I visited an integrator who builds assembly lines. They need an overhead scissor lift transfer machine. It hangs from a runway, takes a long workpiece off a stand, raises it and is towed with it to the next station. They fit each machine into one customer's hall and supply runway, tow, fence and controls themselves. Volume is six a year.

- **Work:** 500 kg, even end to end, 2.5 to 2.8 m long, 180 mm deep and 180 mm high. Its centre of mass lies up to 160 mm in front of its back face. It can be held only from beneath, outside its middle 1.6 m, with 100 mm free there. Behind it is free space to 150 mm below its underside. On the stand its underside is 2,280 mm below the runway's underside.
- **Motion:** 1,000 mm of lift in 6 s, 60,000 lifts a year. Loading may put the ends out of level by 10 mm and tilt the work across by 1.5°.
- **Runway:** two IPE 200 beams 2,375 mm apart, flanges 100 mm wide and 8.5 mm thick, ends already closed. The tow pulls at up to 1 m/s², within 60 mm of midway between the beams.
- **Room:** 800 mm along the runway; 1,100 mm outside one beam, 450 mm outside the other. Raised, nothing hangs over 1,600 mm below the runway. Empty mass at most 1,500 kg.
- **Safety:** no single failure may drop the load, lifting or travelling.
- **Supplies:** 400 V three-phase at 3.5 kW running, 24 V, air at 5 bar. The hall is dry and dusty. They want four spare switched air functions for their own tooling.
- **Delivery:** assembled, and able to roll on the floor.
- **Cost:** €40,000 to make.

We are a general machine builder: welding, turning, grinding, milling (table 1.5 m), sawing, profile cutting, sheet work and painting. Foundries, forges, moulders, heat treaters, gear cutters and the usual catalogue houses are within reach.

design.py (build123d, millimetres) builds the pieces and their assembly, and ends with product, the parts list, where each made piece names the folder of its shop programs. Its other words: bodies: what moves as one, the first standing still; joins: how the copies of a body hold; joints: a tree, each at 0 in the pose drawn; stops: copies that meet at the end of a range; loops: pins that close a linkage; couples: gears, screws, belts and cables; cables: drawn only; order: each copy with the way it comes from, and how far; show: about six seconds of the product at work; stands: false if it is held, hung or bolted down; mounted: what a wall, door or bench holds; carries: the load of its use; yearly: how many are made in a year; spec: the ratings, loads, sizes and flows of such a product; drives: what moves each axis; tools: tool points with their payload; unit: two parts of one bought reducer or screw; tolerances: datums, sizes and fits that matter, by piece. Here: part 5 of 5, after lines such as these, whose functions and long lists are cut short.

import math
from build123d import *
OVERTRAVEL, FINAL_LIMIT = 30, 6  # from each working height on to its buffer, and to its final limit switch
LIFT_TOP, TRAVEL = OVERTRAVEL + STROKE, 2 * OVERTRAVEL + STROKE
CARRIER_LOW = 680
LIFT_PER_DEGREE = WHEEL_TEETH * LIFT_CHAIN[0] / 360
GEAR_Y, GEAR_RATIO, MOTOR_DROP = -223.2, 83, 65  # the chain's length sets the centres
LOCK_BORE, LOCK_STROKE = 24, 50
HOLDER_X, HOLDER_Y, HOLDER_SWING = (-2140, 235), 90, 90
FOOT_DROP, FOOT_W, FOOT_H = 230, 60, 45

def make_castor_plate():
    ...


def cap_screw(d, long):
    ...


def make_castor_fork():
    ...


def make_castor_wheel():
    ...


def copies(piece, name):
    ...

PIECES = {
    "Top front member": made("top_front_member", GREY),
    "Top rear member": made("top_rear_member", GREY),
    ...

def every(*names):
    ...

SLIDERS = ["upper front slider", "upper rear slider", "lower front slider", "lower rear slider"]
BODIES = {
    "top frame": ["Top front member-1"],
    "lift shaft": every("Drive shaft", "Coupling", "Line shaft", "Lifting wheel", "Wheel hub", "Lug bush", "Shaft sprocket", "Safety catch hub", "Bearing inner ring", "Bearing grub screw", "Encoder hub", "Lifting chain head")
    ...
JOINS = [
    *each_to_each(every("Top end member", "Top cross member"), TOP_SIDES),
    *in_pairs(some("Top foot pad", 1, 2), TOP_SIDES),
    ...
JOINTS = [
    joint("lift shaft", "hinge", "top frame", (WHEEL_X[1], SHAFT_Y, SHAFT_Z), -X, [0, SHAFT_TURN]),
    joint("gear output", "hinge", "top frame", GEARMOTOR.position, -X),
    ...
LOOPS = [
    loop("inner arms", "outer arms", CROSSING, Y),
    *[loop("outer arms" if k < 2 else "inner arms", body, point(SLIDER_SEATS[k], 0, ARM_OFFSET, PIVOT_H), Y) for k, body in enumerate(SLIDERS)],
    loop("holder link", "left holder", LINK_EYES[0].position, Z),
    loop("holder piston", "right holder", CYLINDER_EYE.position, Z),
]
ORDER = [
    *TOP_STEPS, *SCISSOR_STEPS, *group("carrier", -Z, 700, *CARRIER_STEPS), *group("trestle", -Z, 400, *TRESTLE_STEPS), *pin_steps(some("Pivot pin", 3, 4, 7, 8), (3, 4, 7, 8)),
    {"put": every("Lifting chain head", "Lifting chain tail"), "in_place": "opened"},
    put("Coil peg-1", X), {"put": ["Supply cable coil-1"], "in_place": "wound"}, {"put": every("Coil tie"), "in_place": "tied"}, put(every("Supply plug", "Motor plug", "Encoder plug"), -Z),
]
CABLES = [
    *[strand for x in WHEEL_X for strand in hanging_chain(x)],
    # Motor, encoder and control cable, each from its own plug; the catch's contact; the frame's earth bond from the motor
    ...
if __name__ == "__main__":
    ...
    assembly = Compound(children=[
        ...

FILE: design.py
        *copies(make_castor_plate(), "Castor plate"),  # Castor plate
        *copies(make_castor_fork(), "Castor fork"),  # Castor fork
        *copies(make_castor_wheel(), "Castor wheel"),  # Castor wheel
        *copies(cap_screw(8, 16), "Castor screw"),  # Castor screw
    ])

product = {
    "name": "Overhead scissor lift transfer machine",
    "yearly": 6,
    "pieces": PIECES,
    "bodies": BODIES,
    "joins": JOINS,
    "joints": JOINTS,
    "loops": LOOPS,
    "couples": [
        {"follows": "gear output", "drive": "lift shaft", "between": ["Motor sprocket-1", "Shaft sprocket-1"], "belt": "Drive chain-1"},
        {"follows": "motor rotor", "drive": "gear output", "ratio": -GEAR_RATIO, "between": ["Motor rotor-1", "Gear output shaft-1"], "unit": True},
        {"follows": "lift", "drive": "lift shaft", "ratio": LIFT_PER_DEGREE, "cable": True},  # two roller chains that wind onto their toothed wheels
    ],
    "stops": [
        *[{"joint": body, "at": 0, "between": [f"Slide block-{k}", f"Buffer-{k}"]} for k, body in enumerate(SLIDERS, 1)],
        {"joint": "lift", "at": TRAVEL, "between": ["Lock plate-1", "Top buffer-1"]},  # frame to frame, midway between the chains, so a stall doesn't load the scissors
        *[{"joint": "fall lock", "at": end, "between": ["Lock piston rod-1", "Lock cylinder-1"]} for end in (0, LOCK_STROKE)],
    ],
    "drives": [
        {"joint": "lift shaft", "by": ["Motor stator-1", "Motor rotor-1"], "rated": 2580, "peak": 3870, "speed": 58, "brake": True},  # motor 20 N m, gearing 148 to 1 at 87%; lifts 205 mm/s
        {"joint": "holders", "by": ["Holder cylinder-1", "Holder piston rod-1"], "rated": 36, "peak": 41, "speed": 90},  # 5 bar on the rod's side, at the ends of the swing
        {"joint": "fall lock", "by": ["Lock cylinder-1", "Lock piston rod-1"], "rated": 500, "peak": 570, "speed": 150},
    ],
    "tools": [{"on": f"Holder foot-{k}", "at": [x - 200, HOLDER_Y, CARRIER_LOW - FOOT_DROP], "payload_kg": 250} for k, x in enumerate(HOLDER_X, 1)],
    # The line's cabinet holds inverter, controller, safety relay and stop buttons; a stop cuts the inverter's torque and drops the brake.
    # The lift runs only with the lock pin back and the line's fence shut; the fence is the guard for scissors, chains and shaft.
    # Either final limit or the catch's contact makes a stop, and so does a slack or parted lifting chain: distance sensor and encoder then disagree.
    # If drive chain, key or gearbox fails, the safety catch locks the lift shaft at any height, without air or current.
    # 400 V three-phase, 6.5 A (10 A peak), 10 A breaker: inverter - motor plug - screened motor cable, unbroken - motor. No box holds more than 24 V.
    # Earth: motor cable - motor - bond - top strip - top frame, box and lid; top strip - arm cable - carrier strip - carrier, box and lid.
    # 24 V, 1.7 A, 4 A fuse: brake contactor - one pair of the motor cable - brake; the other pair is the thermal protector's.
    # 24 V, 0.1 A, and SSI: controller - encoder plug - screened encoder cable, unbroken - encoder.
    # 24 V, under 1 A, 2 A fuse, and signals: controller - supply plug - control cable - top box, and from there
    #   catch lead - the catch's contact (safety relay);
    #   trunk - sensor hub - lock valve (output), lock switch, top and bottom switches, distance sensor (inputs), both final limits (safety relay);
    #   arm cable - carrier box - manifold's coils (outputs) and pressure switch, both reed switches, work switch (inputs).
    # Air, 5 bar: coil - lock valve - lock cylinder; coil - rear arms - regulator - manifold - holder cylinder.
    # One of the manifold's five valves works the holders; the other four are plugged, for the line's own tooling
    "cables": CABLES,
    "order": ORDER,
    "show": [
        {"move": {"lift shaft": OVERTRAVEL / LIFT_PER_DEGREE}, "seconds": 0.5},
        {"move": {"holders": HOLDER_SWING}, "seconds": 1},
        {"move": {"lift shaft": LIFT_TOP / LIFT_PER_DEGREE}, "seconds": 5.5},
        {"move": {"fall lock": LOCK_STROKE}, "seconds": 0.5},
        {"move": {"fall lock": 0}, "seconds": 0.5},
        {"move": {"lift shaft": OVERTRAVEL / LIFT_PER_DEGREE}, "seconds": 5.5},
        {"move": {"holders": 0}, "seconds": 1},
    ],
    "carries": [{"on": every("Holder foot"), "newtons": 4900}],
    "stands": False,
    # The floor carries the trestle. The runway carries the track rollers, and only through their studs the cheeks
    "mounted": every("Trolley cheek", "Castor wheel"),
    # Dowel holes are reamed through both pieces once they are aligned
    "tolerances": {"together": [["Foot plate", "Top foot pad"], ["Foot plate", "Carrier foot pad"], ["Fork flange", "Top foot pad"], ["Hanger flange", "Hanger pad"], ["Drive plate", "Drive pad"]]},
    "spec": {
        "grams": 1190000,  # estimate: 1,120 kg, and 70 kg of trestle
        "volts": 400,
        "watts": 3500,
        "work": [{"drive": "lift shaft", "by": "motor", "out": "lift", "travel": TRAVEL, "newtons": 9000, "rated": 2580000}],
    },
}
